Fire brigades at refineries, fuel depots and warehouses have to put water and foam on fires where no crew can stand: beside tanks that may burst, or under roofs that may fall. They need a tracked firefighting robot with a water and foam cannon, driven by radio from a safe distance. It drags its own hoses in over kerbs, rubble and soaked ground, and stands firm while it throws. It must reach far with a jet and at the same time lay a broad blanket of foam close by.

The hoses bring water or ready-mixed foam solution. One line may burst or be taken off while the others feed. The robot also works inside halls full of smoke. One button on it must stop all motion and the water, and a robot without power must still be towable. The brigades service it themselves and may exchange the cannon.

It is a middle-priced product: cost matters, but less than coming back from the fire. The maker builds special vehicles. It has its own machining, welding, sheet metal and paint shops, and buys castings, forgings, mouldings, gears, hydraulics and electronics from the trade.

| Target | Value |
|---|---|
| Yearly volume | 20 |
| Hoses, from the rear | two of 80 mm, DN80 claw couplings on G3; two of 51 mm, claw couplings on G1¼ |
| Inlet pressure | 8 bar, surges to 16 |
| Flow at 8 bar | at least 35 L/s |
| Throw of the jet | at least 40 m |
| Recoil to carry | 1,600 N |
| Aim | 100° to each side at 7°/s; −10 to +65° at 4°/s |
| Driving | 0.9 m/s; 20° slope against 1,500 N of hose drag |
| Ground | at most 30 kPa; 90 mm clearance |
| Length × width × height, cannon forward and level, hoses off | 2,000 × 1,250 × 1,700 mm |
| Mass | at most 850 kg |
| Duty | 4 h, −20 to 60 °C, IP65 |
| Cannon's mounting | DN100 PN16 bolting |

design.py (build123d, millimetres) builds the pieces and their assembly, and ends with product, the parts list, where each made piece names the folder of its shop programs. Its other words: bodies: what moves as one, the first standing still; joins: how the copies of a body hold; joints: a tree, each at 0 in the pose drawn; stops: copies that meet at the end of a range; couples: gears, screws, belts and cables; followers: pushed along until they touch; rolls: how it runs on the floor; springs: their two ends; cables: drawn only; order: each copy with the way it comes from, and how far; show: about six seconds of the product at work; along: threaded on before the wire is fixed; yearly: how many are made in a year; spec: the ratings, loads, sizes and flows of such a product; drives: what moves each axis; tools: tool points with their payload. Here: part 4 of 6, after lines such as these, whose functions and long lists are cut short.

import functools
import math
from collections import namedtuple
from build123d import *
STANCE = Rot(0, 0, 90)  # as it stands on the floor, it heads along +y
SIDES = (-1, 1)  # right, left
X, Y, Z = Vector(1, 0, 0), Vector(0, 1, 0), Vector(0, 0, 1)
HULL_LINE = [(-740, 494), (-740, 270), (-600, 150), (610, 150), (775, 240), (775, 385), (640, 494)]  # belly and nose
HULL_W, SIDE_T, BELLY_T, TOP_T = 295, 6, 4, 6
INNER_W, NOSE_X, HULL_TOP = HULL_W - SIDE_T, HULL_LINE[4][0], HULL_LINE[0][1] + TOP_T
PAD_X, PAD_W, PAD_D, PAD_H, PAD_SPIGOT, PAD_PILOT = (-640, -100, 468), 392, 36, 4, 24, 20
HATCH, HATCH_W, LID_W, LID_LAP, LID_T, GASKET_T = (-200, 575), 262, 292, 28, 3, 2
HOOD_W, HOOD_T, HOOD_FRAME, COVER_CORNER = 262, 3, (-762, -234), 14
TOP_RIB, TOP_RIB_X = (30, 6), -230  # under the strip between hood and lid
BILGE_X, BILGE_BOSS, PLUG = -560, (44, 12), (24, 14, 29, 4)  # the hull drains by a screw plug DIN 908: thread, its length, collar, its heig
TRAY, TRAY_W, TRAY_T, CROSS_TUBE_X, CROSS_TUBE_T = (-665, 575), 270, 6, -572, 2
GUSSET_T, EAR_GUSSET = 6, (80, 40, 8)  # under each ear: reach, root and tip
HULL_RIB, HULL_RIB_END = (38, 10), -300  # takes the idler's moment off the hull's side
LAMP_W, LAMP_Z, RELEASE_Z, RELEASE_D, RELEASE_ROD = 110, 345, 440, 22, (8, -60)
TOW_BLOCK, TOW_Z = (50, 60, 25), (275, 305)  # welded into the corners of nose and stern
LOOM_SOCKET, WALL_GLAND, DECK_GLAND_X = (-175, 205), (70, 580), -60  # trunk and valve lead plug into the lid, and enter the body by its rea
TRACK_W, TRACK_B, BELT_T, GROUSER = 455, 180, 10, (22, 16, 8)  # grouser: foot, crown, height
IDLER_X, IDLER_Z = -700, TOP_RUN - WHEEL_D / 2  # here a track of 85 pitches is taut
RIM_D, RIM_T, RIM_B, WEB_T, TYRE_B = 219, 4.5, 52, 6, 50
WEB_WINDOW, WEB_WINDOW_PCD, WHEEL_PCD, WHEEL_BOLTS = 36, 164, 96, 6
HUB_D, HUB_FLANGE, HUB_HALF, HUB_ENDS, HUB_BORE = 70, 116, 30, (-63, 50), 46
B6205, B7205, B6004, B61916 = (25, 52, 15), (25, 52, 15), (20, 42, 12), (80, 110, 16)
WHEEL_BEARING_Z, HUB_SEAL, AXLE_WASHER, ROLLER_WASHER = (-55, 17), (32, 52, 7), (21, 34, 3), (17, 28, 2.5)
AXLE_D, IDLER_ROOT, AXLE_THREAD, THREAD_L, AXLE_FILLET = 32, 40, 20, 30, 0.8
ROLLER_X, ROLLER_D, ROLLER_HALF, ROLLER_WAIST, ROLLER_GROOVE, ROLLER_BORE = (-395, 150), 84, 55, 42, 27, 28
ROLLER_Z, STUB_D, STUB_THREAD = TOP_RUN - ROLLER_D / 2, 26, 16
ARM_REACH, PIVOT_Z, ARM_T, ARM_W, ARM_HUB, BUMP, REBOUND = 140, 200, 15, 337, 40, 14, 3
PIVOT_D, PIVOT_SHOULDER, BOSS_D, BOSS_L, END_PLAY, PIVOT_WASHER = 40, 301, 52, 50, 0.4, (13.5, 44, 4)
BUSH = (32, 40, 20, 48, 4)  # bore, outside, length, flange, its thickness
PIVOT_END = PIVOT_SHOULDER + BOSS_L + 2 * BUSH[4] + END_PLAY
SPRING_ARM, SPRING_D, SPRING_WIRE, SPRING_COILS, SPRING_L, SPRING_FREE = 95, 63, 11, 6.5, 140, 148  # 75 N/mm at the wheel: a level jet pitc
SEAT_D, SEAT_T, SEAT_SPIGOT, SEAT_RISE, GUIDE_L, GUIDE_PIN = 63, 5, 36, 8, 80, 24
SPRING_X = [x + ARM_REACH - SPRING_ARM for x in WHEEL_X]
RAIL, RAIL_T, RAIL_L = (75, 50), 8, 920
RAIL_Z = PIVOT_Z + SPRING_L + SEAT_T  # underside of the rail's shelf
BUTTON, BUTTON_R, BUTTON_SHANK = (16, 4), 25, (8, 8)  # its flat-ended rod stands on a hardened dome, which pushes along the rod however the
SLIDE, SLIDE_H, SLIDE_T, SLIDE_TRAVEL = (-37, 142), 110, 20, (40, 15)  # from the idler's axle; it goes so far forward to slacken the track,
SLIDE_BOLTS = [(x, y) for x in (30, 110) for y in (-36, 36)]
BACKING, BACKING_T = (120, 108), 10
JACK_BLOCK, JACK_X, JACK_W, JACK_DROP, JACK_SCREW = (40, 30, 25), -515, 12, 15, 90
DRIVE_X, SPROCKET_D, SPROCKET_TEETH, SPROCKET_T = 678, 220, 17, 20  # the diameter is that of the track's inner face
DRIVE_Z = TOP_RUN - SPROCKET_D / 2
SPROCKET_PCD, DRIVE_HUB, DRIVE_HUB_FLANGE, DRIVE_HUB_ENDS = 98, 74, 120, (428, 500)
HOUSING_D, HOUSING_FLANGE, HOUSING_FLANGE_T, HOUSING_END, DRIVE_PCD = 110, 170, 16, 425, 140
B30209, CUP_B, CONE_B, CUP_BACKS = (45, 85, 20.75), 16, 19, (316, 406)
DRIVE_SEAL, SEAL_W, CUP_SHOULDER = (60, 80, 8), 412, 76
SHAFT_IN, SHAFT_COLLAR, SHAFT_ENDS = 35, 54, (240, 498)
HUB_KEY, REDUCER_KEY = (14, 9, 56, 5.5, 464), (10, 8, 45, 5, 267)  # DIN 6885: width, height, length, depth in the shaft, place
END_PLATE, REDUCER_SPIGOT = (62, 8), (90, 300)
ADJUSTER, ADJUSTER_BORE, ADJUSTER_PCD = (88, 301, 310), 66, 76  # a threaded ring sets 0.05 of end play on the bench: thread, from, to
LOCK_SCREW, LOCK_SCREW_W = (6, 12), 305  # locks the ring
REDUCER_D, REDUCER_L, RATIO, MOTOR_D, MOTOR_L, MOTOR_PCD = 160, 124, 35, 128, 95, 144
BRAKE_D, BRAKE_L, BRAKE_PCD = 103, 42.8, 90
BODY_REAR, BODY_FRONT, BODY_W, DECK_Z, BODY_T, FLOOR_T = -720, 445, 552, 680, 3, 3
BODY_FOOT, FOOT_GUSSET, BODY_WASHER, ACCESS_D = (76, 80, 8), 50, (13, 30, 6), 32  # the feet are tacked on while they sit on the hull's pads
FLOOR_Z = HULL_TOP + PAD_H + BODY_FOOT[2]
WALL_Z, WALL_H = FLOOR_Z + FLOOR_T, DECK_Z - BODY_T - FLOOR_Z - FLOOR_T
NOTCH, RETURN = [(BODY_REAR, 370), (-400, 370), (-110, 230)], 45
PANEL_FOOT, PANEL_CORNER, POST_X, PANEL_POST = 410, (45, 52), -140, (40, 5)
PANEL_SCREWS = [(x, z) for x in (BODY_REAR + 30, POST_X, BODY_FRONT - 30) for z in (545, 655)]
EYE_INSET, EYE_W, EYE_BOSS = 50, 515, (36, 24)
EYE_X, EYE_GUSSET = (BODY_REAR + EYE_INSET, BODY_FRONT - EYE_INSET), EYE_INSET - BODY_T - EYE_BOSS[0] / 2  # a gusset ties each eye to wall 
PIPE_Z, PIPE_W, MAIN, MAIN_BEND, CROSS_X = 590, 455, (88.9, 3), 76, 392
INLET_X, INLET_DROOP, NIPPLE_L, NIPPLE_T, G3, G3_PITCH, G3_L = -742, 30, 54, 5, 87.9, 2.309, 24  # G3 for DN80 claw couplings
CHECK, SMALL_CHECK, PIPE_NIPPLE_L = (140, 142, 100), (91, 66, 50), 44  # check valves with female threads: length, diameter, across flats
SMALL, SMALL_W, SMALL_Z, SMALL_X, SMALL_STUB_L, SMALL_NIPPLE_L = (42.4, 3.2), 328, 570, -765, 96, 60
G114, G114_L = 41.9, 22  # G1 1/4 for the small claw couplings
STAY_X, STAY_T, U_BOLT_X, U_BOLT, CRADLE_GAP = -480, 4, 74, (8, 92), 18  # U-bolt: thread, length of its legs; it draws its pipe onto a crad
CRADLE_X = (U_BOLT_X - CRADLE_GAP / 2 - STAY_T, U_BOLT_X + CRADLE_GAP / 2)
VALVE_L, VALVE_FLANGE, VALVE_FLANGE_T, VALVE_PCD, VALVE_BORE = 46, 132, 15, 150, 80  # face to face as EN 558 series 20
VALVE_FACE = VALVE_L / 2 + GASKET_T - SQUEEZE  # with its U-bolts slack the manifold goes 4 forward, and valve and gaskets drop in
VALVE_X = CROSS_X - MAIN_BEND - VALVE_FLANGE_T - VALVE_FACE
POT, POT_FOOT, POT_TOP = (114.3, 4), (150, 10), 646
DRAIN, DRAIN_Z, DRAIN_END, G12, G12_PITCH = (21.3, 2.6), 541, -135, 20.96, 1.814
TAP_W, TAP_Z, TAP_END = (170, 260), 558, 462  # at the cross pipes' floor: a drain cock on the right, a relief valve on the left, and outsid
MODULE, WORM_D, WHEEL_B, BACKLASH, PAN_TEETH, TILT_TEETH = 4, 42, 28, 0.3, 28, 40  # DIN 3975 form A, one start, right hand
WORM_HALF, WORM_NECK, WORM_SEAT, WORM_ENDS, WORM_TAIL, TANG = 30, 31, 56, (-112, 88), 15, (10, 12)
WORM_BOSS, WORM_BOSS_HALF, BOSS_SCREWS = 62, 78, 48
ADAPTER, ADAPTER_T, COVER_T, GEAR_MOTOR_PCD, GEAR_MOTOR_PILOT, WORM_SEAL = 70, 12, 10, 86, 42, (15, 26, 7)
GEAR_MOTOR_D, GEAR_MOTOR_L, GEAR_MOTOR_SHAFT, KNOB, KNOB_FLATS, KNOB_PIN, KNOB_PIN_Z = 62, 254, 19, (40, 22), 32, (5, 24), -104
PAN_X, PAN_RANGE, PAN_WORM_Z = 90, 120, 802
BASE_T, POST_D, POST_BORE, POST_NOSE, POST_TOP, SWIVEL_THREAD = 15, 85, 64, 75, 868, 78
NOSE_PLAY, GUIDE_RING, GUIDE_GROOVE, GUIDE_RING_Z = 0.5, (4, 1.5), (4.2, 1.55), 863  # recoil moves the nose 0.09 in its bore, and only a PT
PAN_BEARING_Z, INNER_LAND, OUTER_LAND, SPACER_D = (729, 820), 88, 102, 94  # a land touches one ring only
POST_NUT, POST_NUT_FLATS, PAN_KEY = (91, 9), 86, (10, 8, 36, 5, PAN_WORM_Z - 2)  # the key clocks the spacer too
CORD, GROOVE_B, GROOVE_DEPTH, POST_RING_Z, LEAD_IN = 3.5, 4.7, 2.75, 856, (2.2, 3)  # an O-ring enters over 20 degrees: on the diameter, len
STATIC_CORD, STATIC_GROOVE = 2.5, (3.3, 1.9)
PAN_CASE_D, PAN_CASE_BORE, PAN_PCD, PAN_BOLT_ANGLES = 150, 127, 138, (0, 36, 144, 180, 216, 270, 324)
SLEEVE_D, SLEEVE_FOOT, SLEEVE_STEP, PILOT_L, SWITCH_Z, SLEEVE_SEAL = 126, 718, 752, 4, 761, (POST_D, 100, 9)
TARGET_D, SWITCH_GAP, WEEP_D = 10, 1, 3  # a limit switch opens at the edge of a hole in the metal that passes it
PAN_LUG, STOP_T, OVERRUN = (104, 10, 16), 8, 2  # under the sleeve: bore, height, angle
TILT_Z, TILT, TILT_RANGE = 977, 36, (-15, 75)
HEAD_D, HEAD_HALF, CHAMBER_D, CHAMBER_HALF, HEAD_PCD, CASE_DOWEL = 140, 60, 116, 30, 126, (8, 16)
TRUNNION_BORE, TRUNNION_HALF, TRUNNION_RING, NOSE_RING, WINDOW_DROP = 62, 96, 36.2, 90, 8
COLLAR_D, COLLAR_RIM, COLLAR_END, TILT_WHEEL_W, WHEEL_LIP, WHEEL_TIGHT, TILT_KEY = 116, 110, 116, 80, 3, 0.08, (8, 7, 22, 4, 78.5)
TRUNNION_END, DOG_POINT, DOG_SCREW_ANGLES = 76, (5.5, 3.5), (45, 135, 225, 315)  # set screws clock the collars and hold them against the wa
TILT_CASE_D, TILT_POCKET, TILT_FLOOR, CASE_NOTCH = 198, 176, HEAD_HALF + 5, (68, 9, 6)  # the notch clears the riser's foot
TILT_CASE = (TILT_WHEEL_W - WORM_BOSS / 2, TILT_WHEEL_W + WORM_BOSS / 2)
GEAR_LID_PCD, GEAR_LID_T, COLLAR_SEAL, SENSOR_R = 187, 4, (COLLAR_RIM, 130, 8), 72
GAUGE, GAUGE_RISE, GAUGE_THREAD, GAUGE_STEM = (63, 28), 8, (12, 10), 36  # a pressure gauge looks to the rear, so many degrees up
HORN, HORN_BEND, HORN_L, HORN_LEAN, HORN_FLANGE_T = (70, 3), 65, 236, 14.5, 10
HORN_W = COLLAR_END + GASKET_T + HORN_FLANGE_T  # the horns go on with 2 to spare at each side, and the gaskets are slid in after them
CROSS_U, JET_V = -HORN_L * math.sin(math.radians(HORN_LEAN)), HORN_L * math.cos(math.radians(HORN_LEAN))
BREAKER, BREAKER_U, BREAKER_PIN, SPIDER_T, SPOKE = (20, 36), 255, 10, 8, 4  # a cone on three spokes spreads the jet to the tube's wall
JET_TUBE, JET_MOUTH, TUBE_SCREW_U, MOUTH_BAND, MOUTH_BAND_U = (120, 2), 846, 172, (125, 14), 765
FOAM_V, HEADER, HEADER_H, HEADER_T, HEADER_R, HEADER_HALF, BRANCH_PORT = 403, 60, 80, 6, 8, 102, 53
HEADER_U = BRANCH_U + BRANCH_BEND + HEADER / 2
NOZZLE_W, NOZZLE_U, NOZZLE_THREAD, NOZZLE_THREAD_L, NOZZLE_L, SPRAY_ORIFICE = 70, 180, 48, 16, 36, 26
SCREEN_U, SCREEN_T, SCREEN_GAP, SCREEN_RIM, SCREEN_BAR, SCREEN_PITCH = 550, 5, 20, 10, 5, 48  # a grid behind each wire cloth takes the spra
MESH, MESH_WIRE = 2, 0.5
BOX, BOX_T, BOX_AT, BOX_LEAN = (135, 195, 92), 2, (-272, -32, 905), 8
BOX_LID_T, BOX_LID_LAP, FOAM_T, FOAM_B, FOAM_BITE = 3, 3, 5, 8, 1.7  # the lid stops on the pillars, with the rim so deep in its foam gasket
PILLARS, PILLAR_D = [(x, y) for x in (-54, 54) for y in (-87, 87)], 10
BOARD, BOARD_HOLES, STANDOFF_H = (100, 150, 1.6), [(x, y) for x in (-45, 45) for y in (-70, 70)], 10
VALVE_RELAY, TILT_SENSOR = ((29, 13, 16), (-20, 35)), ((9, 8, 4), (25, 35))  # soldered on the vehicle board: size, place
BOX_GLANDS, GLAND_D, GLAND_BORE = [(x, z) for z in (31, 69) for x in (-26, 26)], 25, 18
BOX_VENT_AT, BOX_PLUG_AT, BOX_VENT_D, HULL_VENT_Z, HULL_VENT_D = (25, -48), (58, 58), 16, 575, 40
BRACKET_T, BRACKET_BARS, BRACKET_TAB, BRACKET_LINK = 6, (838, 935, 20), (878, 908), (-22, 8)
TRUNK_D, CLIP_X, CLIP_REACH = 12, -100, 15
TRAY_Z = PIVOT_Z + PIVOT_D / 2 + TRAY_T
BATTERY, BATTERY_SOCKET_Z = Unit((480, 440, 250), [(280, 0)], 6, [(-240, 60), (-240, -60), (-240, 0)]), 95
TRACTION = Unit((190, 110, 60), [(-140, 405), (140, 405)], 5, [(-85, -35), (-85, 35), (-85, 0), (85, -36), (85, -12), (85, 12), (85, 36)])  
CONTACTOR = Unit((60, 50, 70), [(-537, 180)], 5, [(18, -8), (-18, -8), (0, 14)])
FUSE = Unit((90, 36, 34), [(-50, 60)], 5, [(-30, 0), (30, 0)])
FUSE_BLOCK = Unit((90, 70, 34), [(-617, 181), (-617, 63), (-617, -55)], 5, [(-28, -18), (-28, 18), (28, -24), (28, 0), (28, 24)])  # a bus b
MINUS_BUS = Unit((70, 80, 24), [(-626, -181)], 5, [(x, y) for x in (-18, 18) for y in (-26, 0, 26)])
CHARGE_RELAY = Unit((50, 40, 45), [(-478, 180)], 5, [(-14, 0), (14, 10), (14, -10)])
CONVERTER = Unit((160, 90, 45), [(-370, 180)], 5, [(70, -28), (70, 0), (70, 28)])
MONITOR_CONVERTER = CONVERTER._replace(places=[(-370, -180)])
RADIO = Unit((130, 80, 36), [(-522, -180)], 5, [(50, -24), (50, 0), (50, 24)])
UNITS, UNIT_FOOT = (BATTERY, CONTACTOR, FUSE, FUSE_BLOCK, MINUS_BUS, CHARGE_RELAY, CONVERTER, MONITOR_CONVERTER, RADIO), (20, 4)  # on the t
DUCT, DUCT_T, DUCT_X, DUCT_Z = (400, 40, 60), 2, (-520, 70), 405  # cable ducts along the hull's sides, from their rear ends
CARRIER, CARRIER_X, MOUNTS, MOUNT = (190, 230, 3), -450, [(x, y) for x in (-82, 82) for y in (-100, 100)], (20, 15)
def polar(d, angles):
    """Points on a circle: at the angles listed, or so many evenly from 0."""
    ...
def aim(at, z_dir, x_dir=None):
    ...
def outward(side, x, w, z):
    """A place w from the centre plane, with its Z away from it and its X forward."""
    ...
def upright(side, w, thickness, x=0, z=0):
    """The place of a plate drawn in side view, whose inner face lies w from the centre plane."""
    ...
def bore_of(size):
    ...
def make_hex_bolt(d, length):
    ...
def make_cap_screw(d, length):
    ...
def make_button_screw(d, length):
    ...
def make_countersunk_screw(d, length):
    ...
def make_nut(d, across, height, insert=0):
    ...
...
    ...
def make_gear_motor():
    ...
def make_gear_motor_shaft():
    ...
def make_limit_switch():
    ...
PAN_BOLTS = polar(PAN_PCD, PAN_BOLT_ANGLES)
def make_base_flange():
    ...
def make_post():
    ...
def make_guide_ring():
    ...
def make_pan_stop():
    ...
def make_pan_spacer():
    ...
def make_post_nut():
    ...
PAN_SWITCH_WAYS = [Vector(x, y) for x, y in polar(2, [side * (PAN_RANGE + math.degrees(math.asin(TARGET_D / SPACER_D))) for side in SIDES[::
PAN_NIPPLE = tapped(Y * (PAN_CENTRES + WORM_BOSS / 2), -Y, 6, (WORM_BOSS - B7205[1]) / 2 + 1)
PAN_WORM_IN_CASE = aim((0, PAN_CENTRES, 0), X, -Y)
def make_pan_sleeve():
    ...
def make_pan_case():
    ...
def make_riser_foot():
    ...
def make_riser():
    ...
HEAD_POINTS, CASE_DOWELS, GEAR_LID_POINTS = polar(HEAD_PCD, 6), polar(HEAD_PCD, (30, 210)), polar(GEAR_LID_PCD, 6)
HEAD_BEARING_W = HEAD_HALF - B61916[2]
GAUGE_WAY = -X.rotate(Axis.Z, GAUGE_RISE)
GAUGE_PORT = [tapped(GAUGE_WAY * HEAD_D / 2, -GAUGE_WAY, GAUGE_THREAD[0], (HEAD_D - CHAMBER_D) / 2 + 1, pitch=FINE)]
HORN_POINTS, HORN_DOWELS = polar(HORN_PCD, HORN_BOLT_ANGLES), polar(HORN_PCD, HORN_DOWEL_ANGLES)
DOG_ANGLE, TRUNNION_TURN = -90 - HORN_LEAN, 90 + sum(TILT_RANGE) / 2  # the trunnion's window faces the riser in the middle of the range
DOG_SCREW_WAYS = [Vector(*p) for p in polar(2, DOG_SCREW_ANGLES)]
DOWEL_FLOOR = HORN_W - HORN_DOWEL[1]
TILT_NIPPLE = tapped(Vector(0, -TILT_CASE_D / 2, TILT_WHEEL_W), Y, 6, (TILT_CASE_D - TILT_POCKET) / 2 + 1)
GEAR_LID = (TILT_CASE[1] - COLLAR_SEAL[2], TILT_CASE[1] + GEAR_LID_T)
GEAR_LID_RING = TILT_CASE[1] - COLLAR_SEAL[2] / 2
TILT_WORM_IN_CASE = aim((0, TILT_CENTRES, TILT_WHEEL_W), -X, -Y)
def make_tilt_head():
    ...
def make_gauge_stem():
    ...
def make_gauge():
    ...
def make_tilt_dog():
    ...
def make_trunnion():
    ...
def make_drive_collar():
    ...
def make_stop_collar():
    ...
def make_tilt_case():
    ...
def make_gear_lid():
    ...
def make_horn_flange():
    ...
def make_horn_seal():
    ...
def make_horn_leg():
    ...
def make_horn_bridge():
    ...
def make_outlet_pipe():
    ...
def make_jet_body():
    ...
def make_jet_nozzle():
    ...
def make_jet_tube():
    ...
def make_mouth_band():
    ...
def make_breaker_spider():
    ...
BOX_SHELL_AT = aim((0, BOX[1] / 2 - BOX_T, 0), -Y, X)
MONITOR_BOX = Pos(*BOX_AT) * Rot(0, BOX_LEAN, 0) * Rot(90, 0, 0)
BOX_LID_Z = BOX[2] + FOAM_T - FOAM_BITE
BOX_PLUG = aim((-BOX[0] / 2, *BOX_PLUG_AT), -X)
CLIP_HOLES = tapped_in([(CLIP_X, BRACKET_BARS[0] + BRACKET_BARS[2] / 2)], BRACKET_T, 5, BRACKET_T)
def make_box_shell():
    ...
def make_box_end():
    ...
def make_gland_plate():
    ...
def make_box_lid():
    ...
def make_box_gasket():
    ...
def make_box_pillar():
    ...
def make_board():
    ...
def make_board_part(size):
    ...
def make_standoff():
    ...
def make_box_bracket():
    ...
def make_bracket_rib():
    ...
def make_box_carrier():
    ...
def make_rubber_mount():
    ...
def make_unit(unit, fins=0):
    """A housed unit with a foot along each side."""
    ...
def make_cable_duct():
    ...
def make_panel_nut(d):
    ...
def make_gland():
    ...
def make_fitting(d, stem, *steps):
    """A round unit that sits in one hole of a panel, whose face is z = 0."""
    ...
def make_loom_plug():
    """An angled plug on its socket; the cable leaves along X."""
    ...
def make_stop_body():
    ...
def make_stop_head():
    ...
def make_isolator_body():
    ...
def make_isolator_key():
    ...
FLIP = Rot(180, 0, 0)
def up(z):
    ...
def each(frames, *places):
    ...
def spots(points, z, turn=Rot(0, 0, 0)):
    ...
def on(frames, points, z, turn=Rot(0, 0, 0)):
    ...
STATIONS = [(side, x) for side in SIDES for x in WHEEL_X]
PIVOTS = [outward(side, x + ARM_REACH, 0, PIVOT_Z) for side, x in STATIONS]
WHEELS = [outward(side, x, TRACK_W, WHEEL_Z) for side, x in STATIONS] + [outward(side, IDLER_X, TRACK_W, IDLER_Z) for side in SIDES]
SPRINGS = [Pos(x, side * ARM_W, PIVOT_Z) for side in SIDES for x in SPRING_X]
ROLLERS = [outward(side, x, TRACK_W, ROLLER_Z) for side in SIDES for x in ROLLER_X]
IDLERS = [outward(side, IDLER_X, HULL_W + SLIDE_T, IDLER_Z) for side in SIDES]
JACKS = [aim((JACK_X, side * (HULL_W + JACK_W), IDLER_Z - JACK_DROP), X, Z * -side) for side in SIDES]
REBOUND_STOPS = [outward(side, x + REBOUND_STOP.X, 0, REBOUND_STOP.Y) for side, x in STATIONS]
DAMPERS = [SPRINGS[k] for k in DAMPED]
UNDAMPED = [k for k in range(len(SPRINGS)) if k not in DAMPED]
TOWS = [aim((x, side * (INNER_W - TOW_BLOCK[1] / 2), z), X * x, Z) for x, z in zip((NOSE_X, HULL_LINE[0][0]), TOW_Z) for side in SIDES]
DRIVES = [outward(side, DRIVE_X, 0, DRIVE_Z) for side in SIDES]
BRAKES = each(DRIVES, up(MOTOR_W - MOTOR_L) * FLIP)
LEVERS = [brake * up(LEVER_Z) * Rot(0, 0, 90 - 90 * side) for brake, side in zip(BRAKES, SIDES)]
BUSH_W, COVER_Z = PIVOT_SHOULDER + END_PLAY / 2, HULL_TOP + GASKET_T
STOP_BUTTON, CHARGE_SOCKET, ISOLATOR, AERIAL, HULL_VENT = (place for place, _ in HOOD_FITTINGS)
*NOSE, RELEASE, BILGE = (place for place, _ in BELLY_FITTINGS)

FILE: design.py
RELEASE_SWITCH = RELEASE * aim((RELEASE_ROD[0] / 2 + SWITCH_GAP, 0, RELEASE_PORT[0].at.Z), X)
LOCK_SCREWS = each(DRIVES, aim((0, ADJUSTER[0] / 2, LOCK_SCREW_W), Y))
LOOM_PLUGS = [aim((x, y, COVER_Z + LID_T), Z, Y * -y) for x, y in LOOM_POINTS]  # trunk, valve
GLANDS = [aim((NOTCH[2][0], side * WALL_GLAND[0], WALL_GLAND[1]), -X) for side in SIDES] + [Pos(DECK_GLAND_X, 0, DECK_Z)]
HULL_BOX = Pos(CARRIER_X, 0, TRAY_Z + MOUNT[1] + CARRIER[2]) * Rot(0, 0, 90)
BOXES = [HULL_BOX, MONITOR_BOX]
BOX_GLAND_PLACES = each(BOXES, *[aim((x, -BOX[1] / 2, z), -Y) for x, z in BOX_GLANDS])
BOX_VENTS, BOX_PLUGS = on(BOXES, [BOX_VENT_AT], BOX_LID_Z + BOX_LID_T), each(BOXES, BOX_PLUG)
CLIP = aim((CLIP_X, BOX_AT[1], CLIP_HOLES[0].at.Y), -Y, -Z)

DROOP = math.radians(INLET_DROOP)
NIPPLES = [aim((INLET_X, side * PIPE_W, PIPE_Z), (-math.cos(DROOP), 0, -math.sin(DROOP)), (math.sin(DROOP), 0, -math.cos(DROOP))) for side in SIDES]
INLETS = each(NIPPLES, up(NIPPLE_L))
SMALL_INLETS = [aim((SMALL_X, side * SMALL_W, SMALL_Z), -X, Z) for side in SIDES]
COUPLING, SMALL_COUPLING, HOSE, SMALL_HOSE = 120, 76, 80, 56
CROSS = aim((CROSS_X, 0, PIPE_Z), Y, -X)
VALVE = aim((VALVE_X, 0, PIPE_Z), X, Y)
TAPS = [aim((CROSS_X, side * w, TAP_Z), X, Z) for w in TAP_W for side in SIDES]
TAP_ENDS = each(TAPS, up(TAP_END - CROSS_X))
U_BOLTS = spots([(U_BOLT_X, side * PIPE_W) for side in SIDES], PIPE_Z)
COCKS = [aim((DRAIN_END, 0, DRAIN_Z), -X, Z), TAP_ENDS[0]]  # behind the shut-off valve, and before it
COCK_PLUGS = each(COCKS, aim((0, 0, 18), X, Y))

PAN = Pos(PAN_X, 0, 0)
HEAD = aim((PAN_X, 0, TILT_Z), Y, X)
GAUGE_AT = HEAD * aim(GAUGE_PORT[0].at, GAUGE_WAY)
LEG_ANGLE = TILT + 90 + HORN_LEAN
HORNS = each([HEAD * Rot(0, 0, -LEG_ANGLE)], FLIP, up(0))
BARREL = Pos(PAN_X, 0, TILT_Z) * Rot(0, -TILT, 0)
JET, CASING = BARREL * aim((0, 0, JET_V), X, Y), BARREL * aim((0, 0, FOAM_V), X, Y)
HEADER_AT = BARREL * aim((HEADER_U, 0, FOAM_V), Y, X)
NOZZLES = [BARREL * aim((0, side * NOZZLE_W, FOAM_V), X, Y) for side in SIDES]
MESH_U = [SCREEN_U + k * (2 * MESH_WIRE + SCREEN_T + SCREEN_GAP) for k in (0, 1)]
WORM_FRAMES = [PAN * up(PAN_WORM_Z) * PAN_WORM_IN_CASE, HEAD * TILT_WORM_IN_CASE]
WORMS = [WORM_FRAMES[0] * Rot(0, 0, 90 * PAN_TEETH - 180), WORM_FRAMES[1] * Rot(0, 0, (90 + LEG_ANGLE) * TILT_TEETH - 180)]  # turned into mesh
DOG_SCREWS = each(HORNS, *[aim(way * (TRUNNION_END / 2 - DOG_POINT[1]) + Z * TILT_WHEEL_W, way) for way in DOG_SCREW_WAYS])
SWIVEL_BEARINGS = each([PAN], *map(up, PAN_BEARING_Z)) + each(HORNS, up(HEAD_BEARING_W))
CASE_NIPPLES = [case * aim(hole.at, -hole.along) for case, hole in ((PAN * up(PAN_WORM_Z), PAN_NIPPLE), (HEAD, TILT_NIPPLE))]
PAN_SWITCHES = [PAN * aim(way * (SPACER_D / 2 + SWITCH_GAP) + Z * SWITCH_Z, way) for way in PAN_SWITCH_WAYS]
TILT_SWITCHES = on([HEAD], [(x, -y) for x, y in SENSOR_POINTS], TILT_WHEEL_W + WHEEL_B / 2 + SWITCH_GAP)
SWITCH_NUTS = (each(PAN_SWITCHES, up((PAN_CASE_D - SPACER_D) / 2 - SWITCH_GAP)) + each(TILT_SWITCHES, up(TILT_CASE[1] + GEAR_LID_T - TILT_WHEEL_W - WHEEL_B / 2 - SWITCH_GAP))
               + [RELEASE * aim(RELEASE_PORT[0].at, X)])


def unit_places(unit):
    if unit is TRACTION:
        return [aim((HULL_LINE[0][0] + BELLY_T, y, z), X, Y * y) for y, z in unit.places]
    return spots(unit.places, TRAY_Z)


def unit_screw_places(*units):
    return [place for unit in units for place in on(unit_places(unit), unit_screws(unit), UNIT_FOOT[1])]


def copies(piece, places):
    return [STANCE * place * piece for place in places]


if __name__ == "__main__":
    rim, cap_m5x12, cap_m5x16, button_m6, gland, eye = make_wheel_rim(), make_cap_screw(5, 12), make_cap_screw(5, 16), make_button_screw(6, 12), make_gland(), make_eye_bolt()

    shell, end, gland_plate, lid, gear_motor, motor_shaft = make_box_shell(), make_box_end(), make_gland_plate(), make_box_lid(), make_gear_motor(), make_gear_motor_shaft()
    screw_plug = make_screw_plug()
    assembly = Compound(children=[
        *copies(make_hull_side(), [upright(side, INNER_W, SIDE_T) for side in SIDES]),  # Hull side
        STANCE * BELLY_AT * make_hull_belly(),  # Hull belly-1
        STANCE * up(HULL_TOP - TOP_T) * make_hull_top(),  # Hull top-1
        STANCE * aim((TOP_RIB_X - TOP_RIB[1] / 2, 0, HULL_TOP - TOP_T), X, Y) * make_top_rib(),  # Top rib-1
        STANCE * BILGE * make_bilge_boss(),  # Bilge boss-1
        STANCE * BILGE * up(BILGE_BOSS[1]) * screw_plug,  # Bilge plug-1
        *copies(make_body_pad(), spots(PADS, HULL_TOP)),  # Body pad
        *copies(make_ear_gusset(), [aim((x, side * HULL_W, HULL_TOP - TOP_T), X * side, Y * side) * up(-GUSSET_T / 2) for side in SIDES for x in PAD_X]),  # Ear gusset
        *copies(make_pivot_shaft(), PIVOTS[4:]),  # Pivot shaft
        STANCE * outward(1, CROSS_TUBE_X, 0, PIVOT_Z) * make_cross_tube(),  # Cross tube-1
        STANCE * up(TRAY_Z - TRAY_T) * make_tray(),  # Tray-1
        *copies(make_spring_rail(), [aim((sum(SPRING_X) / 4, side * HULL_W, RAIL_Z + RAIL_T), X * -side, Y * side) for side in SIDES]),  # Spring rail
        *copies(make_spring_guide(), each(SPRINGS, up(RAIL_Z - PIVOT_Z) * FLIP)),  # Spring guide
        *copies(make_bump_stop(), each(SPRINGS, up(SPRING_L - GUIDE_L - PLUG[3]) * FLIP)),  # Bump stop
        *copies(screw_plug, each([SPRINGS[k] for k in UNDAMPED], up(SPRING_L - GUIDE_L) * FLIP)),  # Guide plug
        *copies(make_damper_body(), each(DAMPERS, up(SPRING_L - GUIDE_L) * FLIP)),  # Damper body
        *copies(make_damper_plunger(), each(DAMPERS, up(SEAT_RISE + BUTTON[1]))),  # Damper plunger
        *copies(make_thrust_button(), each(DAMPERS, up(SEAT_RISE))),  # Thrust button
        *copies(make_stop_boss(), REBOUND_STOPS),  # Rebound boss
        *copies(make_cap_screw(12, 20), each(REBOUND_STOPS, up(STOP_BOSS_END))),  # Rebound screw
        *copies(make_wheel_spring(), SPRINGS),  # Wheel spring
        *copies(make_spring_seat(), each(SPRINGS, up(-SEAT_T))),  # Spring seat
        *copies(make_wheel_arm(), [upright(side, ARM_W - ARM_T / 2, ARM_T, x + ARM_REACH, PIVOT_Z) for side, x in STATIONS]),  # Wheel arm
        *copies(make_arm_boss(), [aim((x + ARM_REACH, side * (BUSH_W + BUSH[4]), PIVOT_Z), Y * side, Z) for side, x in STATIONS]),  # Arm boss
        *copies(make_grease_nipple(), spots([(x + ARM_REACH, side * ARM_W) for side, x in STATIONS], PIVOT_Z + ARM_HUB) + CASE_NIPPLES),  # Grease nipple
        *copies(make_arm_bush(), each(PIVOTS, up(BUSH_W), up(PIVOT_END - END_PLAY / 2) * FLIP)),  # Arm bush
        *copies(make_ring(*PIVOT_WASHER), each(PIVOTS, up(PIVOT_END))),  # Pivot washer
        *copies(make_hex_bolt(12, 25), each(PIVOTS, up(PIVOT_END + PIVOT_WASHER[2]))),  # Pivot bolt with thread lock
        *copies(make_ring(*AXLE_WASHER), each(WHEELS, up(AXLE_NUT_Z))),  # Axle washer
        *copies(make_nut(AXLE_THREAD, 30, 18, 6), each(WHEELS, up(AXLE_NUT_Z + AXLE_WASHER[2]))),  # Axle nut
        *copies(make_wheel_axle(), WHEELS[:8]),  # Wheel axle
        *copies(make_idler_axle(), WHEELS[8:]),  # Idler axle
        *copies(make_idler_slide(), [upright(side, HULL_W, SLIDE_T, IDLER_X, IDLER_Z) for side in SIDES]),  # Idler slide
        *copies(make_backing_plate(), [upright(side, INNER_W - BACKING_T, BACKING_T, IDLER_X, IDLER_Z) for side in SIDES]),  # Backing plate
        *copies(make_hull_rib(), [aim((0, side * INNER_W, IDLER_Z + (BACKING[1] + HULL_RIB[1]) / 2), Z * -side, X) * up(-HULL_RIB[1] / 2) for side in SIDES]),  # Hull rib
        *copies(make_ring(13, 24, 2.5), on(IDLERS, SLIDE_BOLTS, 0)),  # Slide washer
        *copies(make_hex_bolt(12, 40), on(IDLERS, SLIDE_BOLTS, 2.5)),  # Slide bolt
        *copies(make_jack_block(), each(JACKS, Pos(0, JACK_BLOCK[1] / 2 - JACK_W))),  # Jack block
        *copies(make_hex_bolt(12, JACK_SCREW), each(JACKS, up(IDLER_X + SLIDE[1] + JACK_SCREW - JACK_X))),  # Jack screw
        *copies(make_nut(12, 18, 6), each(JACKS, up(JACK_BLOCK[2]))),  # Jack lock nut
        *copies(make_wheel_hub(), WHEELS),  # Wheel hub
        *copies(make_shaft_seal(HUB_SEAL), each(WHEELS, up(HUB_ENDS[0] + HUB_SEAL[2]) * FLIP)),  # Hub seal
        *copies(make_bearing_ring(B6205, True), each(WHEELS, *map(up, WHEEL_BEARING_Z))),  # Wheel bearing outer ring
        *copies(make_bearing_ring(B6205, False, 1), each(WHEELS, *map(up, WHEEL_BEARING_Z))),  # Wheel bearing inner ring
        *copies(make_wheel_spacer(), each(WHEELS, up(WHEEL_BEARING_Z[0] + B6205[2]))),  # Wheel spacer
        *copies(make_hub_cap(), each(WHEELS, up(HUB_ENDS[1]))),  # Hub cap
        *copies(make_outer_web(), each(WHEELS, up(HUB_HALF))),  # Outer web
        *copies(make_inner_web(), each(WHEELS, FLIP * up(HUB_HALF))),  # Inner web
        *copies(rim, each(WHEELS, up(HUB_HALF), FLIP * up(HUB_HALF))),  # Wheel rim
        *copies(make_rim_ring(), each(WHEELS, up(HUB_HALF + RIM_B))),  # Rim ring
        *copies(make_tyre(), each(WHEELS, up(HUB_HALF + RIM_B / 2), up(-HUB_HALF - RIM_B / 2))),  # Tyre
        *copies(make_hex_bolt(6, 75), on(WHEELS, polar(WHEEL_PCD, WHEEL_BOLTS), HUB_HALF + WEB_T)),  # Wheel bolt
        *copies(make_roller_stub(), ROLLERS),  # Roller stub
        *copies(make_return_roller(), ROLLERS),  # Return roller
        *copies(make_roller_spacer(), ROLLERS),  # Roller spacer
        *copies(make_bearing_ring(B6004, True), each(ROLLERS, up(-ROLLER_HALF), up(ROLLER_HALF - B6004[2]))),  # Roller bearing outer ring
        *copies(make_bearing_ring(B6004, False), each(ROLLERS, up(-ROLLER_HALF), up(ROLLER_HALF - B6004[2]))),  # Roller bearing inner ring
        *copies(make_ring(*ROLLER_WASHER), each(ROLLERS, up(ROLLER_HALF))),  # Roller washer
        *copies(make_nut(STUB_THREAD, 24, 14.8, 4.8), each(ROLLERS, up(ROLLER_HALF + ROLLER_WASHER[2]))),  # Roller nut
        *copies(make_track(), [aim((0, side * TRACK_W, 0), -Y, X) for side in SIDES]),  # Track
        *copies(make_sprocket(), [upright(side, SPROCKET_W, SPROCKET_T, DRIVE_X, DRIVE_Z) for side in SIDES]),  # Sprocket
        *copies(make_sprocket_hub(), DRIVES),  # Sprocket hub
        *copies(make_hex_bolt(10, 35), on(DRIVES, polar(SPROCKET_PCD, 6), SPROCKET_W, FLIP)),  # Sprocket bolt
        *copies(make_end_plate(), each(DRIVES, up(DRIVE_HUB_ENDS[1]))),  # End plate
        *copies(make_hex_bolt(16, 35), each(DRIVES, up(DRIVE_HUB_ENDS[1] + END_PLATE[1]))),  # End bolt with thread lock
        *copies(make_sprocket_shaft(), DRIVES),  # Sprocket shaft
        *copies(make_key(HUB_KEY), each(DRIVES, Pos(B30209[0] / 2 - HUB_KEY[3], 0))),  # Hub key
        *copies(make_key(REDUCER_KEY), each(DRIVES, Pos(SHAFT_IN / 2 - REDUCER_KEY[3], 0))),  # Reducer key
        *copies(make_seal_sleeve(), DRIVES),  # Seal sleeve
        *copies(make_shaft_seal(DRIVE_SEAL), each(DRIVES, up(SEAL_W))),  # Drive seal
        *copies(make_taper_cup(), each(DRIVES, up(CUP_BACKS[0]), up(CUP_BACKS[1]) * FLIP)),  # Drive bearing outer ring
        *copies(make_taper_cone(), each(DRIVES, up(CUP_BACKS[0]), up(CUP_BACKS[1]) * FLIP)),  # Drive bearing inner ring
        *copies(make_drive_housing(), DRIVES),  # Drive housing
        *copies(make_adjusting_ring(), DRIVES),  # Adjusting ring
        *copies(make_set_screw(*LOCK_SCREW), LOCK_SCREWS),  # Ring lock screw
        *copies(make_hex_bolt(10, 40), on(DRIVES, polar(DRIVE_PCD, 6), HULL_W + HOUSING_FLANGE_T)),  # Housing bolt
        *copies(make_reducer_case(), DRIVES),  # Reducer case
        *copies(make_reducer_output(), DRIVES),  # Reducer output
        *copies(make_reducer_input(), DRIVES),  # Reducer input
        *copies(make_motor_stator(), DRIVES),  # Track motor stator
        *copies(make_motor_rotor(), DRIVES),  # Track motor rotor
        *copies(make_cap_screw(8, 25), on(DRIVES, polar(MOTOR_PCD, (45, 135, 225, 315)), MOTOR_W - 10, FLIP)),  # Track motor screw
        *copies(make_brake_body(), BRAKES),  # Brake body
        *copies(make_brake_rotor(), BRAKES),  # Brake rotor
        *copies(make_cap_screw(5, 50), on(BRAKES, polar(BRAKE_PCD, 3), BRAKE_L)),  # Brake screw
        *copies(make_brake_lever(), LEVERS),  # Brake lever
        STANCE * RELEASE * make_release_body(),  # Brake release body-1
        STANCE * RELEASE * make_release_handle(),  # Brake release handle-1
        STANCE * RELEASE * FLIP * up(BELLY_T) * make_panel_nut(RELEASE_D),  # Brake release nut-1
        *copies(make_unit(BATTERY), unit_places(BATTERY)),  # Battery
        *copies(make_unit(TRACTION), unit_places(TRACTION)),  # Traction controller
        *copies(make_cap_screw(5, 8), unit_screw_places(TRACTION)),  # Controller screw
        *copies(make_unit(CONTACTOR), unit_places(CONTACTOR)),  # Main contactor
        *copies(make_unit(FUSE), unit_places(FUSE)),  # Main fuse
        *copies(make_unit(FUSE_BLOCK), unit_places(FUSE_BLOCK)),  # Fuse block
        *copies(make_unit(MINUS_BUS), unit_places(MINUS_BUS)),  # Minus bus bar
        *copies(make_unit(CHARGE_RELAY), unit_places(CHARGE_RELAY)),  # Charge relay
        *copies(make_unit(CONVERTER, 5), unit_places(CONVERTER)),  # Converter
        *copies(make_unit(MONITOR_CONVERTER, 7), unit_places(MONITOR_CONVERTER)),  # Monitor converter
        *copies(make_unit(RADIO), unit_places(RADIO)),  # Radio
        *copies(make_cap_screw(6, 10), unit_screw_places(BATTERY)),  # Battery screw
        *copies(make_cap_screw(5, 10), unit_screw_places(*UNITS[1:]) + on([HULL_BOX], MOUNTS, 0)),  # Tray screw
        *copies(make_cable_duct(), [aim((x, side * (INNER_W - DUCT[1] / 2), DUCT_Z), X, Y) for side in SIDES for x in DUCT_X]),  # Cable duct
        *copies(make_rubber_mount(), spots(TRAY_MOUNTS, TRAY_Z)),  # Rubber mount
        STANCE * HULL_BOX * up(-CARRIER[2]) * make_box_carrier(),  # Box carrier-1
        *copies(shell, each(BOXES, BOX_SHELL_AT)),  # Box shell
        *copies(end, each(BOXES, BOX_SHELL_AT * up(-BOX_T))),  # Box end
        *copies(gland_plate, each(BOXES, BOX_SHELL_AT * up(BOX[1] - 2 * BOX_T))),  # Gland plate
        *copies(make_box_pillar(), on(BOXES, PILLARS, BOX_T)),  # Box pillar
        *copies(make_box_gasket(), each(BOXES, up(BOX_LID_Z - FOAM_T))),  # Box gasket
        *copies(lid, each(BOXES, up(BOX_LID_Z))),  # Box lid
        *copies(cap_m5x12, on(BOXES, PILLARS, BOX_LID_Z + BOX_LID_T) + on([HULL_BOX], PILLARS, -CARRIER[2], FLIP)),  # Box screw
        *copies(cap_m5x16, on([MONITOR_BOX], PILLARS, -BRACKET_T, FLIP)),  # Bracket screw
        *copies(make_standoff(), on(BOXES, BOARD_HOLES, 0)),  # Standoff
        STANCE * HULL_BOX * up(STANDOFF_H) * make_board(),  # Vehicle board-1
        STANCE * HULL_BOX * Pos(*VALVE_RELAY[1], STANDOFF_H + BOARD[2]) * make_board_part(VALVE_RELAY[0]),  # Valve relay-1
        STANCE * HULL_BOX * Pos(*TILT_SENSOR[1], STANDOFF_H + BOARD[2]) * make_board_part(TILT_SENSOR[0]),  # Tilt sensor-1
        STANCE * MONITOR_BOX * up(STANDOFF_H) * make_board(),  # Monitor board-1
        *copies(make_cap_screw(3, 6), on(BOXES, BOARD_HOLES, STANDOFF_H + BOARD[2])),  # Board screw
        *copies(gland, BOX_GLAND_PLACES + GLANDS),  # Cable gland
        *copies(make_panel_nut(GLAND_D), each(BOX_GLAND_PLACES, FLIP * up(BOX_T)) + each(GLANDS + LOOM_PLUGS, FLIP * up(LID_T)) + each(NOSE, FLIP * up(BELLY_T))),  # Gland nut
        *copies(make_fitting(GLAND_D, 14, (34, 4), (22, 16)), LOOM_PLUGS),  # Loom socket
        *copies(make_loom_plug(), LOOM_PLUGS),  # Loom plug
        STANCE * CLIP * make_cable_clip(),  # Trunk clip-1
        STANCE * CLIP * up(1.6) * make_cap_screw(5, 8),  # Clip screw-1
        *copies(make_fitting(BOX_VENT_D, 10, (28, 7), (24, 11, 18)), BOX_VENTS),  # Box vent
        *copies(make_panel_nut(BOX_VENT_D), each(BOX_VENTS, FLIP * up(BOX_LID_T))),  # Box vent nut
        *copies(make_fitting(BOX_VENT_D, 10, (26, 4)), BOX_PLUGS),  # Box plug
        *copies(make_panel_nut(BOX_VENT_D), each(BOX_PLUGS, FLIP * up(BOX_T))),  # Box plug nut
        STANCE * HULL_VENT * make_fitting(HULL_VENT_D, 12, (56, 14)),  # Hull vent-1
        STANCE * HULL_VENT * FLIP * up(HOOD_T) * make_panel_nut(HULL_VENT_D),  # Hull vent nut-1
        *copies(make_fitting(GLAND_D, 14, (70, 28), (64, 34, 56)), NOSE[:2]),  # Head lamp
        STANCE * NOSE[2] * make_fitting(GLAND_D, 14, (44, 42), (32, 46)),  # Driving camera-1
        *copies(make_tow_block(), TOWS),  # Tow block
        *copies(eye, each(TOWS, up(TOW_BLOCK[2]))),  # Tow eye
        STANCE * up(HULL_TOP) * make_lid_gasket(),  # Lid gasket-1
        STANCE * up(COVER_Z) * make_hull_lid(),  # Hull lid-1
        STANCE * up(HULL_TOP) * make_hood_gasket(),  # Hood gasket-1
        STANCE * up(COVER_Z) * make_hood_frame(),  # Hood frame-1
        STANCE * HOOD_AT * make_hood(),  # Hood-1
        *copies(make_hood_cheek(), [upright(side, HOOD_W, HOOD_T) for side in SIDES]),  # Hood cheek
        *copies(button_m6, spots(LID_SCREWS + HOOD_SCREWS, COVER_Z + LID_T)),  # Cover screw
        STANCE * STOP_BUTTON * make_stop_body(),  # Emergency stop body-1
        STANCE * STOP_BUTTON * make_stop_head(),  # Emergency stop button-1
        STANCE * STOP_BUTTON * FLIP * up(HOOD_T) * make_panel_nut(22),  # Emergency stop nut-1
        STANCE * CHARGE_SOCKET * make_fitting(30, 24, (52, 6), (44, 30), (30, 36)),  # Charging socket-1
        STANCE * CHARGE_SOCKET * FLIP * up(HOOD_T) * make_panel_nut(30),  # Socket nut-1
        STANCE * ISOLATOR * make_isolator_body(),  # Isolator body-1
        STANCE * ISOLATOR * make_isolator_key(),  # Isolator key-1
        STANCE * ISOLATOR * FLIP * up(HOOD_T) * make_panel_nut(24),  # Isolator nut-1
        STANCE * AERIAL * make_fitting(16, 14, (54, 12), (54, 32, 36)),  # Aerial-1
        STANCE * AERIAL * FLIP * up(HOOD_T) * make_panel_nut(16),  # Aerial nut-1
        STANCE * up(FLOOR_Z) * make_body_floor(),  # Body floor-1
        *copies(make_body_foot(), [Pos(x, y, HULL_TOP + PAD_H) * Rot(0, 0, 180 * (y < 0)) for x, y in PADS]),  # Body foot
        *copies(make_foot_gusset(), [upright(side, PAD_W + BODY_WASHER[1] * 0.75, GUSSET_T, BODY_FRONT, WALL_Z) for side in SIDES]),  # Foot gusset
        STANCE * up(WALL_Z) * make_right_wall(),  # Right wall-1
        STANCE * up(WALL_Z) * make_left_wall(),  # Left wall-1
        STANCE * up(WALL_Z) * make_front_wall(),  # Front wall-1
        STANCE * aim((NOTCH[2][0], 0, 0), X, Y) * make_rear_wall(),  # Rear wall-1
        *copies(make_panel_post(), [upright(side, BODY_W - PANEL_POST[1], PANEL_POST[1], POST_X) for side in SIDES]),  # Panel post
        STANCE * up(DECK_Z - BODY_T) * make_deck(),  # Deck-1
        STANCE * up(DECK_Z) * make_deck_hatch(),  # Deck hatch-1
        *copies(make_clinch_nut(), spots(HATCH_SCREWS, DECK_Z - BODY_T, FLIP)),  # Hatch nut
        *copies(make_button_screw(5, 10), spots(HATCH_SCREWS, DECK_Z + BODY_T)),  # Hatch screw
        *copies(make_eye_boss(), spots(EYES, DECK_Z - BODY_T - EYE_BOSS[1])),  # Eye boss
        *copies(make_eye_gusset(), [upright(side, EYE_W - GUSSET_T / 2, GUSSET_T, x, WALL_Z) for side in SIDES for x in (BODY_REAR + BODY_T, BODY_FRONT - BODY_T - EYE_GUSSET)]),  # Eye gusset
        *copies(eye, spots(EYES, DECK_Z, Rot(0, 0, -30))),  # Lifting eye
        *copies(make_side_panel(), [upright(side, BODY_W, BODY_T) for side in SIDES]),  # Side panel
        *copies(make_button_screw(5, 10), [outward(side, x, BODY_W + BODY_T, z) for side in SIDES for x, z in PANEL_SCREWS]),  # Panel screw
        *copies(make_clinch_nut(), [outward(side, x, BODY_W - BODY_T, z) * FLIP for side in SIDES for x, z in PANEL_SCREWS if x != POST_X]),  # Clinch nut
        *copies(make_ring(*BODY_WASHER), spots(PADS, WALL_Z)),  # Body washer
        *copies(make_hex_bolt(12, 30), spots(PADS, WALL_Z + BODY_WASHER[2])),  # Body bolt
        *copies(make_hole_plug(), spots(DECK_PLUGS, DECK_Z) + on([VALVE], VALVE_POINTS, BODY_FRONT - VALVE_X)),  # Hole plug
        *copies(make_inlet_nipple(), NIPPLES),  # Inlet nipple
        *copies(make_inlet_collar(), [aim((BODY_REAR, side * PIPE_W, PIPE_Z), -X) for side in SIDES]),  # Inlet collar
        *copies(make_pipe_nipple(), [aim((x, side * PIPE_W, PIPE_Z), way) for side in SIDES for x, way in ((SIDE_PIPE_X, X), (CROSS_X - MAIN_BEND, -X))]),  # Pipe nipple
        *copies(make_check_valve(CHECK, G3, G3_L, MAIN[0] - 2 * NIPPLE_T), [aim((CHECK_X, side * PIPE_W, PIPE_Z), -X, Z) for side in SIDES]),  # Check valve
        *copies(make_side_pipe(), [aim((INLET_X, side * PIPE_W, PIPE_Z), X, -Z) for side in SIDES]),  # Side pipe
        *copies(make_elbow(MAIN, MAIN_BEND), [aim((CROSS_X - MAIN_BEND, side * PIPE_W, PIPE_Z), X, Y * -side) for side in SIDES]),  # Manifold elbow
        STANCE * CROSS * make_right_cross_pipe(),  # Right cross pipe-1
        STANCE * CROSS * make_left_cross_pipe(),  # Left cross pipe-1
        STANCE * CROSS * make_tee(),  # Manifold tee-1
        *copies(make_small_stub(), [aim((CROSS_X, side * SMALL_W, SMALL_Z), -X, Z) for side in SIDES]),  # Small stub
        *copies(make_small_pipe(), [aim((0, side * SMALL_W, SMALL_Z), X) for side in SIDES]),  # Small pipe
        *copies(make_check_valve(SMALL_CHECK, G114, G114_L, bore_of(SMALL)), [aim((SMALL_CHECK_X, side * SMALL_W, SMALL_Z), -X, Z) for side in SIDES]),  # Small check valve
        *copies(make_small_nipple(), each(SMALL_INLETS, up(-SMALL_NIPPLE_L), up(SMALL_X - SMALL_PIPE_X) * FLIP)),  # Small nipple
        *copies(make_pipe_stay(), [aim((STAY_X, side * SMALL_W, SMALL_Z), X * side, Y * side) for side in SIDES]),  # Pipe stay
        *copies(make_pipe_cradle(), [aim((x, side * PIPE_W, PIPE_Z), X, Y) for side in SIDES for x in CRADLE_X]),  # Pipe cradle
        *copies(make_u_bolt(), U_BOLTS),  # U-bolt
        *copies(make_nut(8, 13, 6.8, 2.4), on(U_BOLTS, U_BOLT_LEGS, FLOOR_Z - PIPE_Z, FLIP)),  # U-bolt nut
        *copies(make_manifold_nipple(), TAPS),  # Manifold nipple
        STANCE * TAP_ENDS[1] * make_relief_valve(),  # Relief valve-1
        *copies(make_cooling_nozzle(), TAP_ENDS[2:]),  # Cooling nozzle
        STANCE * VALVE * up(VALVE_FACE) * make_valve_flange(),  # Valve flange-1
        STANCE * VALVE * FLIP * up(VALVE_FACE) * make_pot_flange(),  # Pot flange-1
        *copies(make_valve_gasket(), each([VALVE], up(VALVE_L / 2), FLIP * up(VALVE_L / 2))),  # Valve gasket
        STANCE * VALVE * make_valve_body(),  # Shut-off valve body-1
        STANCE * VALVE * make_valve_disc(),  # Shut-off valve disc-1
        *copies(make_cap_screw(10, 80), on([VALVE], VALVE_POINTS, VALVE_FACE + VALVE_FLANGE_T)),  # Valve bolt
        STANCE * aim((PAN_X, 0, PIPE_Z), X, Y) * make_pot_stub(),  # Pot stub-1
        STANCE * PAN * make_pot(),  # Pedestal pot-1
        STANCE * PAN * up(WALL_Z) * make_pot_foot(),  # Pedestal foot-1
        STANCE * PAN * make_top_flange(),  # Top flange-1
        *copies(make_pedestal_rib(), [PAN * aim((0, 0, 0), way.cross(Z), way) * up(-GUSSET_T / 2) for way in POT_RIB_WAYS]),  # Pedestal rib
        STANCE * aim((PAN_X - bore_of(POT) / 2 + 2, 0, DRAIN_Z), -X) * make_drain_pipe(),  # Drain pipe-1
        *copies(make_cock_body(), COCKS),  # Drain cock body

        *copies(make_cock_plug(), COCK_PLUGS),  # Drain cock plug
        *copies(make_coupling_head(COUPLING, G3, G3_L, 74), INLETS),  # Inlet coupling
        *copies(make_coupling_tail(COUPLING, HOSE, 70), INLETS),  # Hose coupling
        *copies(make_coupling_head(SMALL_COUPLING, G114, G114_L, 36), SMALL_INLETS),  # Small inlet coupling
        *copies(make_coupling_tail(SMALL_COUPLING, SMALL_HOSE, 36), SMALL_INLETS),  # Small hose coupling
        STANCE * PAN * up(FLANGE_Z - GASKET_T) * make_flange_gasket(),  # Flange gasket-1
        STANCE * PAN * up(FLANGE_Z) * make_base_flange(),  # Base flange-1
        *copies(make_hex_bolt(16, 35), on([PAN], FLANGE_POINTS, FLANGE_Z + BASE_T)),  # Flange bolt
        STANCE * PAN * make_post(),  # Pan post-1
        STANCE * PAN * up(SLEEVE_FOOT - PAN_LUG[1]) * make_pan_stop(),  # Pan stop-1
        STANCE * PAN * make_pan_spacer(),  # Pan spacer-1
        STANCE * PAN * Pos(B61916[0] / 2 - PAN_KEY[3], 0) * make_key(PAN_KEY),  # Pan key-1
        STANCE * PAN * up(PAN_WORM_Z) * make_pan_wheel(),  # Pan worm wheel-1
        STANCE * PAN * make_post_nut(),  # Post nut-1
        STANCE * PAN * up(POST_RING_Z) * make_o_ring(69, CORD),  # Post seal-1
        STANCE * PAN * up(GUIDE_RING_Z) * make_guide_ring(),  # Guide ring-1
        *copies(make_swivel_ring(True), SWIVEL_BEARINGS),  # Swivel bearing outer ring
        *copies(make_swivel_ring(False), SWIVEL_BEARINGS),  # Swivel bearing inner ring
        STANCE * PAN * make_pan_sleeve(),  # Pan sleeve-1
        STANCE * PAN * up(SLEEVE_FOOT + SLEEVE_SEAL[2]) * FLIP * make_shaft_seal(SLEEVE_SEAL),  # Sleeve seal-1
        STANCE * PAN * up(PAN_WORM_Z) * make_pan_case(),  # Pan gear case-1
        STANCE * PAN * make_riser_foot(),  # Riser foot-1
        *copies(make_cap_screw(6, 90), on([PAN], PAN_BOLTS, SLEEVE_STEP, FLIP)),  # Pan bolt
        STANCE * aim((PAN_X, 0, TILT_Z), -Z, X) * make_riser(),  # Riser-1
        STANCE * HEAD * make_tilt_head(),  # Tilt head-1
        STANCE * GAUGE_AT * make_gauge_stem(),  # Gauge stem-1
        STANCE * GAUGE_AT * up(GAUGE_STEM) * make_gauge(),  # Pressure gauge-1
        STANCE * aim((0, BOX_AT[1] + BRACKET_T, 0), -Y, X) * make_box_bracket(),  # Box bracket-1
        STANCE * up((sum(BRACKET_TAB) - BRACKET_T) / 2) * make_bracket_rib(),  # Bracket rib-1
        STANCE * HORNS[0] * Rot(0, 0, DOG_ANGLE) * up(TILT_WHEEL_W - WHEEL_B / 2) * make_tilt_dog(),  # Tilt dog-1
        STANCE * HEAD * make_tilt_case(),  # Tilt gear case-1
        *copies(make_countersunk_screw(6, 16), on([HEAD], HEAD_POINTS, TILT_FLOOR)),  # Tilt case screw
        *copies(make_pin(*CASE_DOWEL), on([HEAD], CASE_DOWELS, TILT_FLOOR - CASE_DOWEL[1])),  # Case dowel
        STANCE * HEAD * make_gear_lid(),  # Gear lid-1
        STANCE * HEAD * up(GEAR_LID_RING) * make_o_ring(172, STATIC_CORD),  # Gear lid seal-1
        STANCE * HEAD * up(GEAR_LID[0]) * make_shaft_seal(COLLAR_SEAL),  # Collar seal-1
        *copies(make_countersunk_screw(4, 12), on([HEAD], GEAR_LID_POINTS, GEAR_LID[1])),  # Gear lid screw
        *copies(make_limit_switch(), PAN_SWITCHES + TILT_SWITCHES + [RELEASE_SWITCH]),  # Limit switch
        *copies(make_nut(8, 13, 4), SWITCH_NUTS),  # Switch nut
        *copies(make_worm(), WORMS),  # Worm
        *copies(make_angular_ring(True), each(WORM_FRAMES, up(WORM_SEAT), FLIP * up(WORM_SEAT))),  # Worm bearing outer ring
        *copies(make_angular_ring(False), each(WORM_FRAMES, up(WORM_SEAT), FLIP * up(WORM_SEAT))),  # Worm bearing inner ring
        *copies(make_motor_adapter(), WORM_FRAMES),  # Motor adapter
        *copies(make_countersunk_screw(5, 20), on(WORM_FRAMES, BOSS_POINTS, MOTOR_FACE)),  # Adapter screw
        *copies(make_worm_cover(), each(WORM_FRAMES, FLIP)),  # Worm cover
        *copies(make_shaft_seal(WORM_SEAL), each(WORM_FRAMES, FLIP * up(WORM_BOSS_HALF + COVER_T - WORM_SEAL[2]))),  # Worm seal
        *copies(cap_m5x16, on(WORM_FRAMES, GEAR_MOTOR_POINTS, MOTOR_FACE + 8)),  # Gear motor screw
        *copies(make_cap_screw(5, 20), on(WORM_FRAMES, BOSS_POINTS, -WORM_BOSS_HALF - COVER_T, FLIP)),  # Worm cover screw
        *copies(make_hand_knob(), WORMS),  # Hand knob
        *copies(make_spring_pin(*KNOB_PIN), each(WORMS, aim(KNOB_HOLES[0].at, -X))),  # Knob pin
        STANCE * WORM_FRAMES[0] * gear_motor,  # Pan motor-1
        STANCE * WORM_FRAMES[1] * gear_motor,  # Tilt motor-1
        STANCE * WORMS[0] * motor_shaft,  # Pan motor shaft-1
        STANCE * WORMS[1] * motor_shaft,  # Tilt motor shaft-1
        STANCE * HEAD * Rot(0, 0, TRUNNION_TURN - TILT) * make_trunnion(),  # Trunnion-1
        *copies(make_o_ring(74, CORD), each(HORNS, up(TRUNNION_RING))),  # Trunnion seal
        *copies(make_o_ring(72, STATIC_CORD), each(HORNS, up(NOSE_RING))),  # Trunnion end seal
        *copies(make_horn_seal(), each(HORNS, up(COLLAR_END))),  # Horn seal
        STANCE * HORNS[0] * make_stop_collar(),  # Stop collar-1
        STANCE * HORNS[1] * make_drive_collar(),  # Drive collar-1
        *copies(make_key(TILT_KEY), each(HORNS[1:], *[Rot(0, 0, angle) * Pos(COLLAR_D / 2 - TILT_KEY[3], 0) for angle in (0, 180)])),  # Tilt key
        *copies(make_dog_screw(), DOG_SCREWS),  # Collar screw
        STANCE * HORNS[1] * up(TILT_WHEEL_W) * make_tilt_wheel(),  # Tilt worm wheel-1
        *copies(make_horn_flange(), each(HORNS, up(COLLAR_END + GASKET_T))),  # Horn flange
        *copies(make_horn_dowel(), on(HORNS, HORN_DOWELS, DOWEL_FLOOR)),  # Horn dowel
        *copies(make_cap_screw(8, 25), on(HORNS, HORN_POINTS, HORN_W)),  # Horn screw
        *copies(make_elbow(HORN, HORN_BEND), each(HORNS, up(HORN_W), aim((HORN_L - HORN_BEND, 0, HORN_W + HORN_BEND), X, -Z))),  # Horn elbow
        *copies(make_horn_leg(), each(HORNS, aim((0, 0, HORN_W + HORN_BEND), X))),  # Horn leg
        STANCE * BARREL * aim((CROSS_U, 0, JET_V), Y, X) * make_horn_bridge(),  # Horn bridge-1
        STANCE * BARREL * aim((CROSS_U, 0, JET_V), X, Z) * make_outlet_pipe(),  # Outlet pipe-1
        STANCE * JET * make_jet_body(),  # Jet body-1
        STANCE * JET * make_jet_nozzle(),  # Jet nozzle-1
        STANCE * JET * make_jet_tube(),  # Jet tube-1
        STANCE * JET * up(MOUTH_BAND_U) * make_mouth_band(),  # Mouth band-1
        STANCE * JET * up(BREAKER_U) * make_breaker_spider(),  # Breaker spider-1
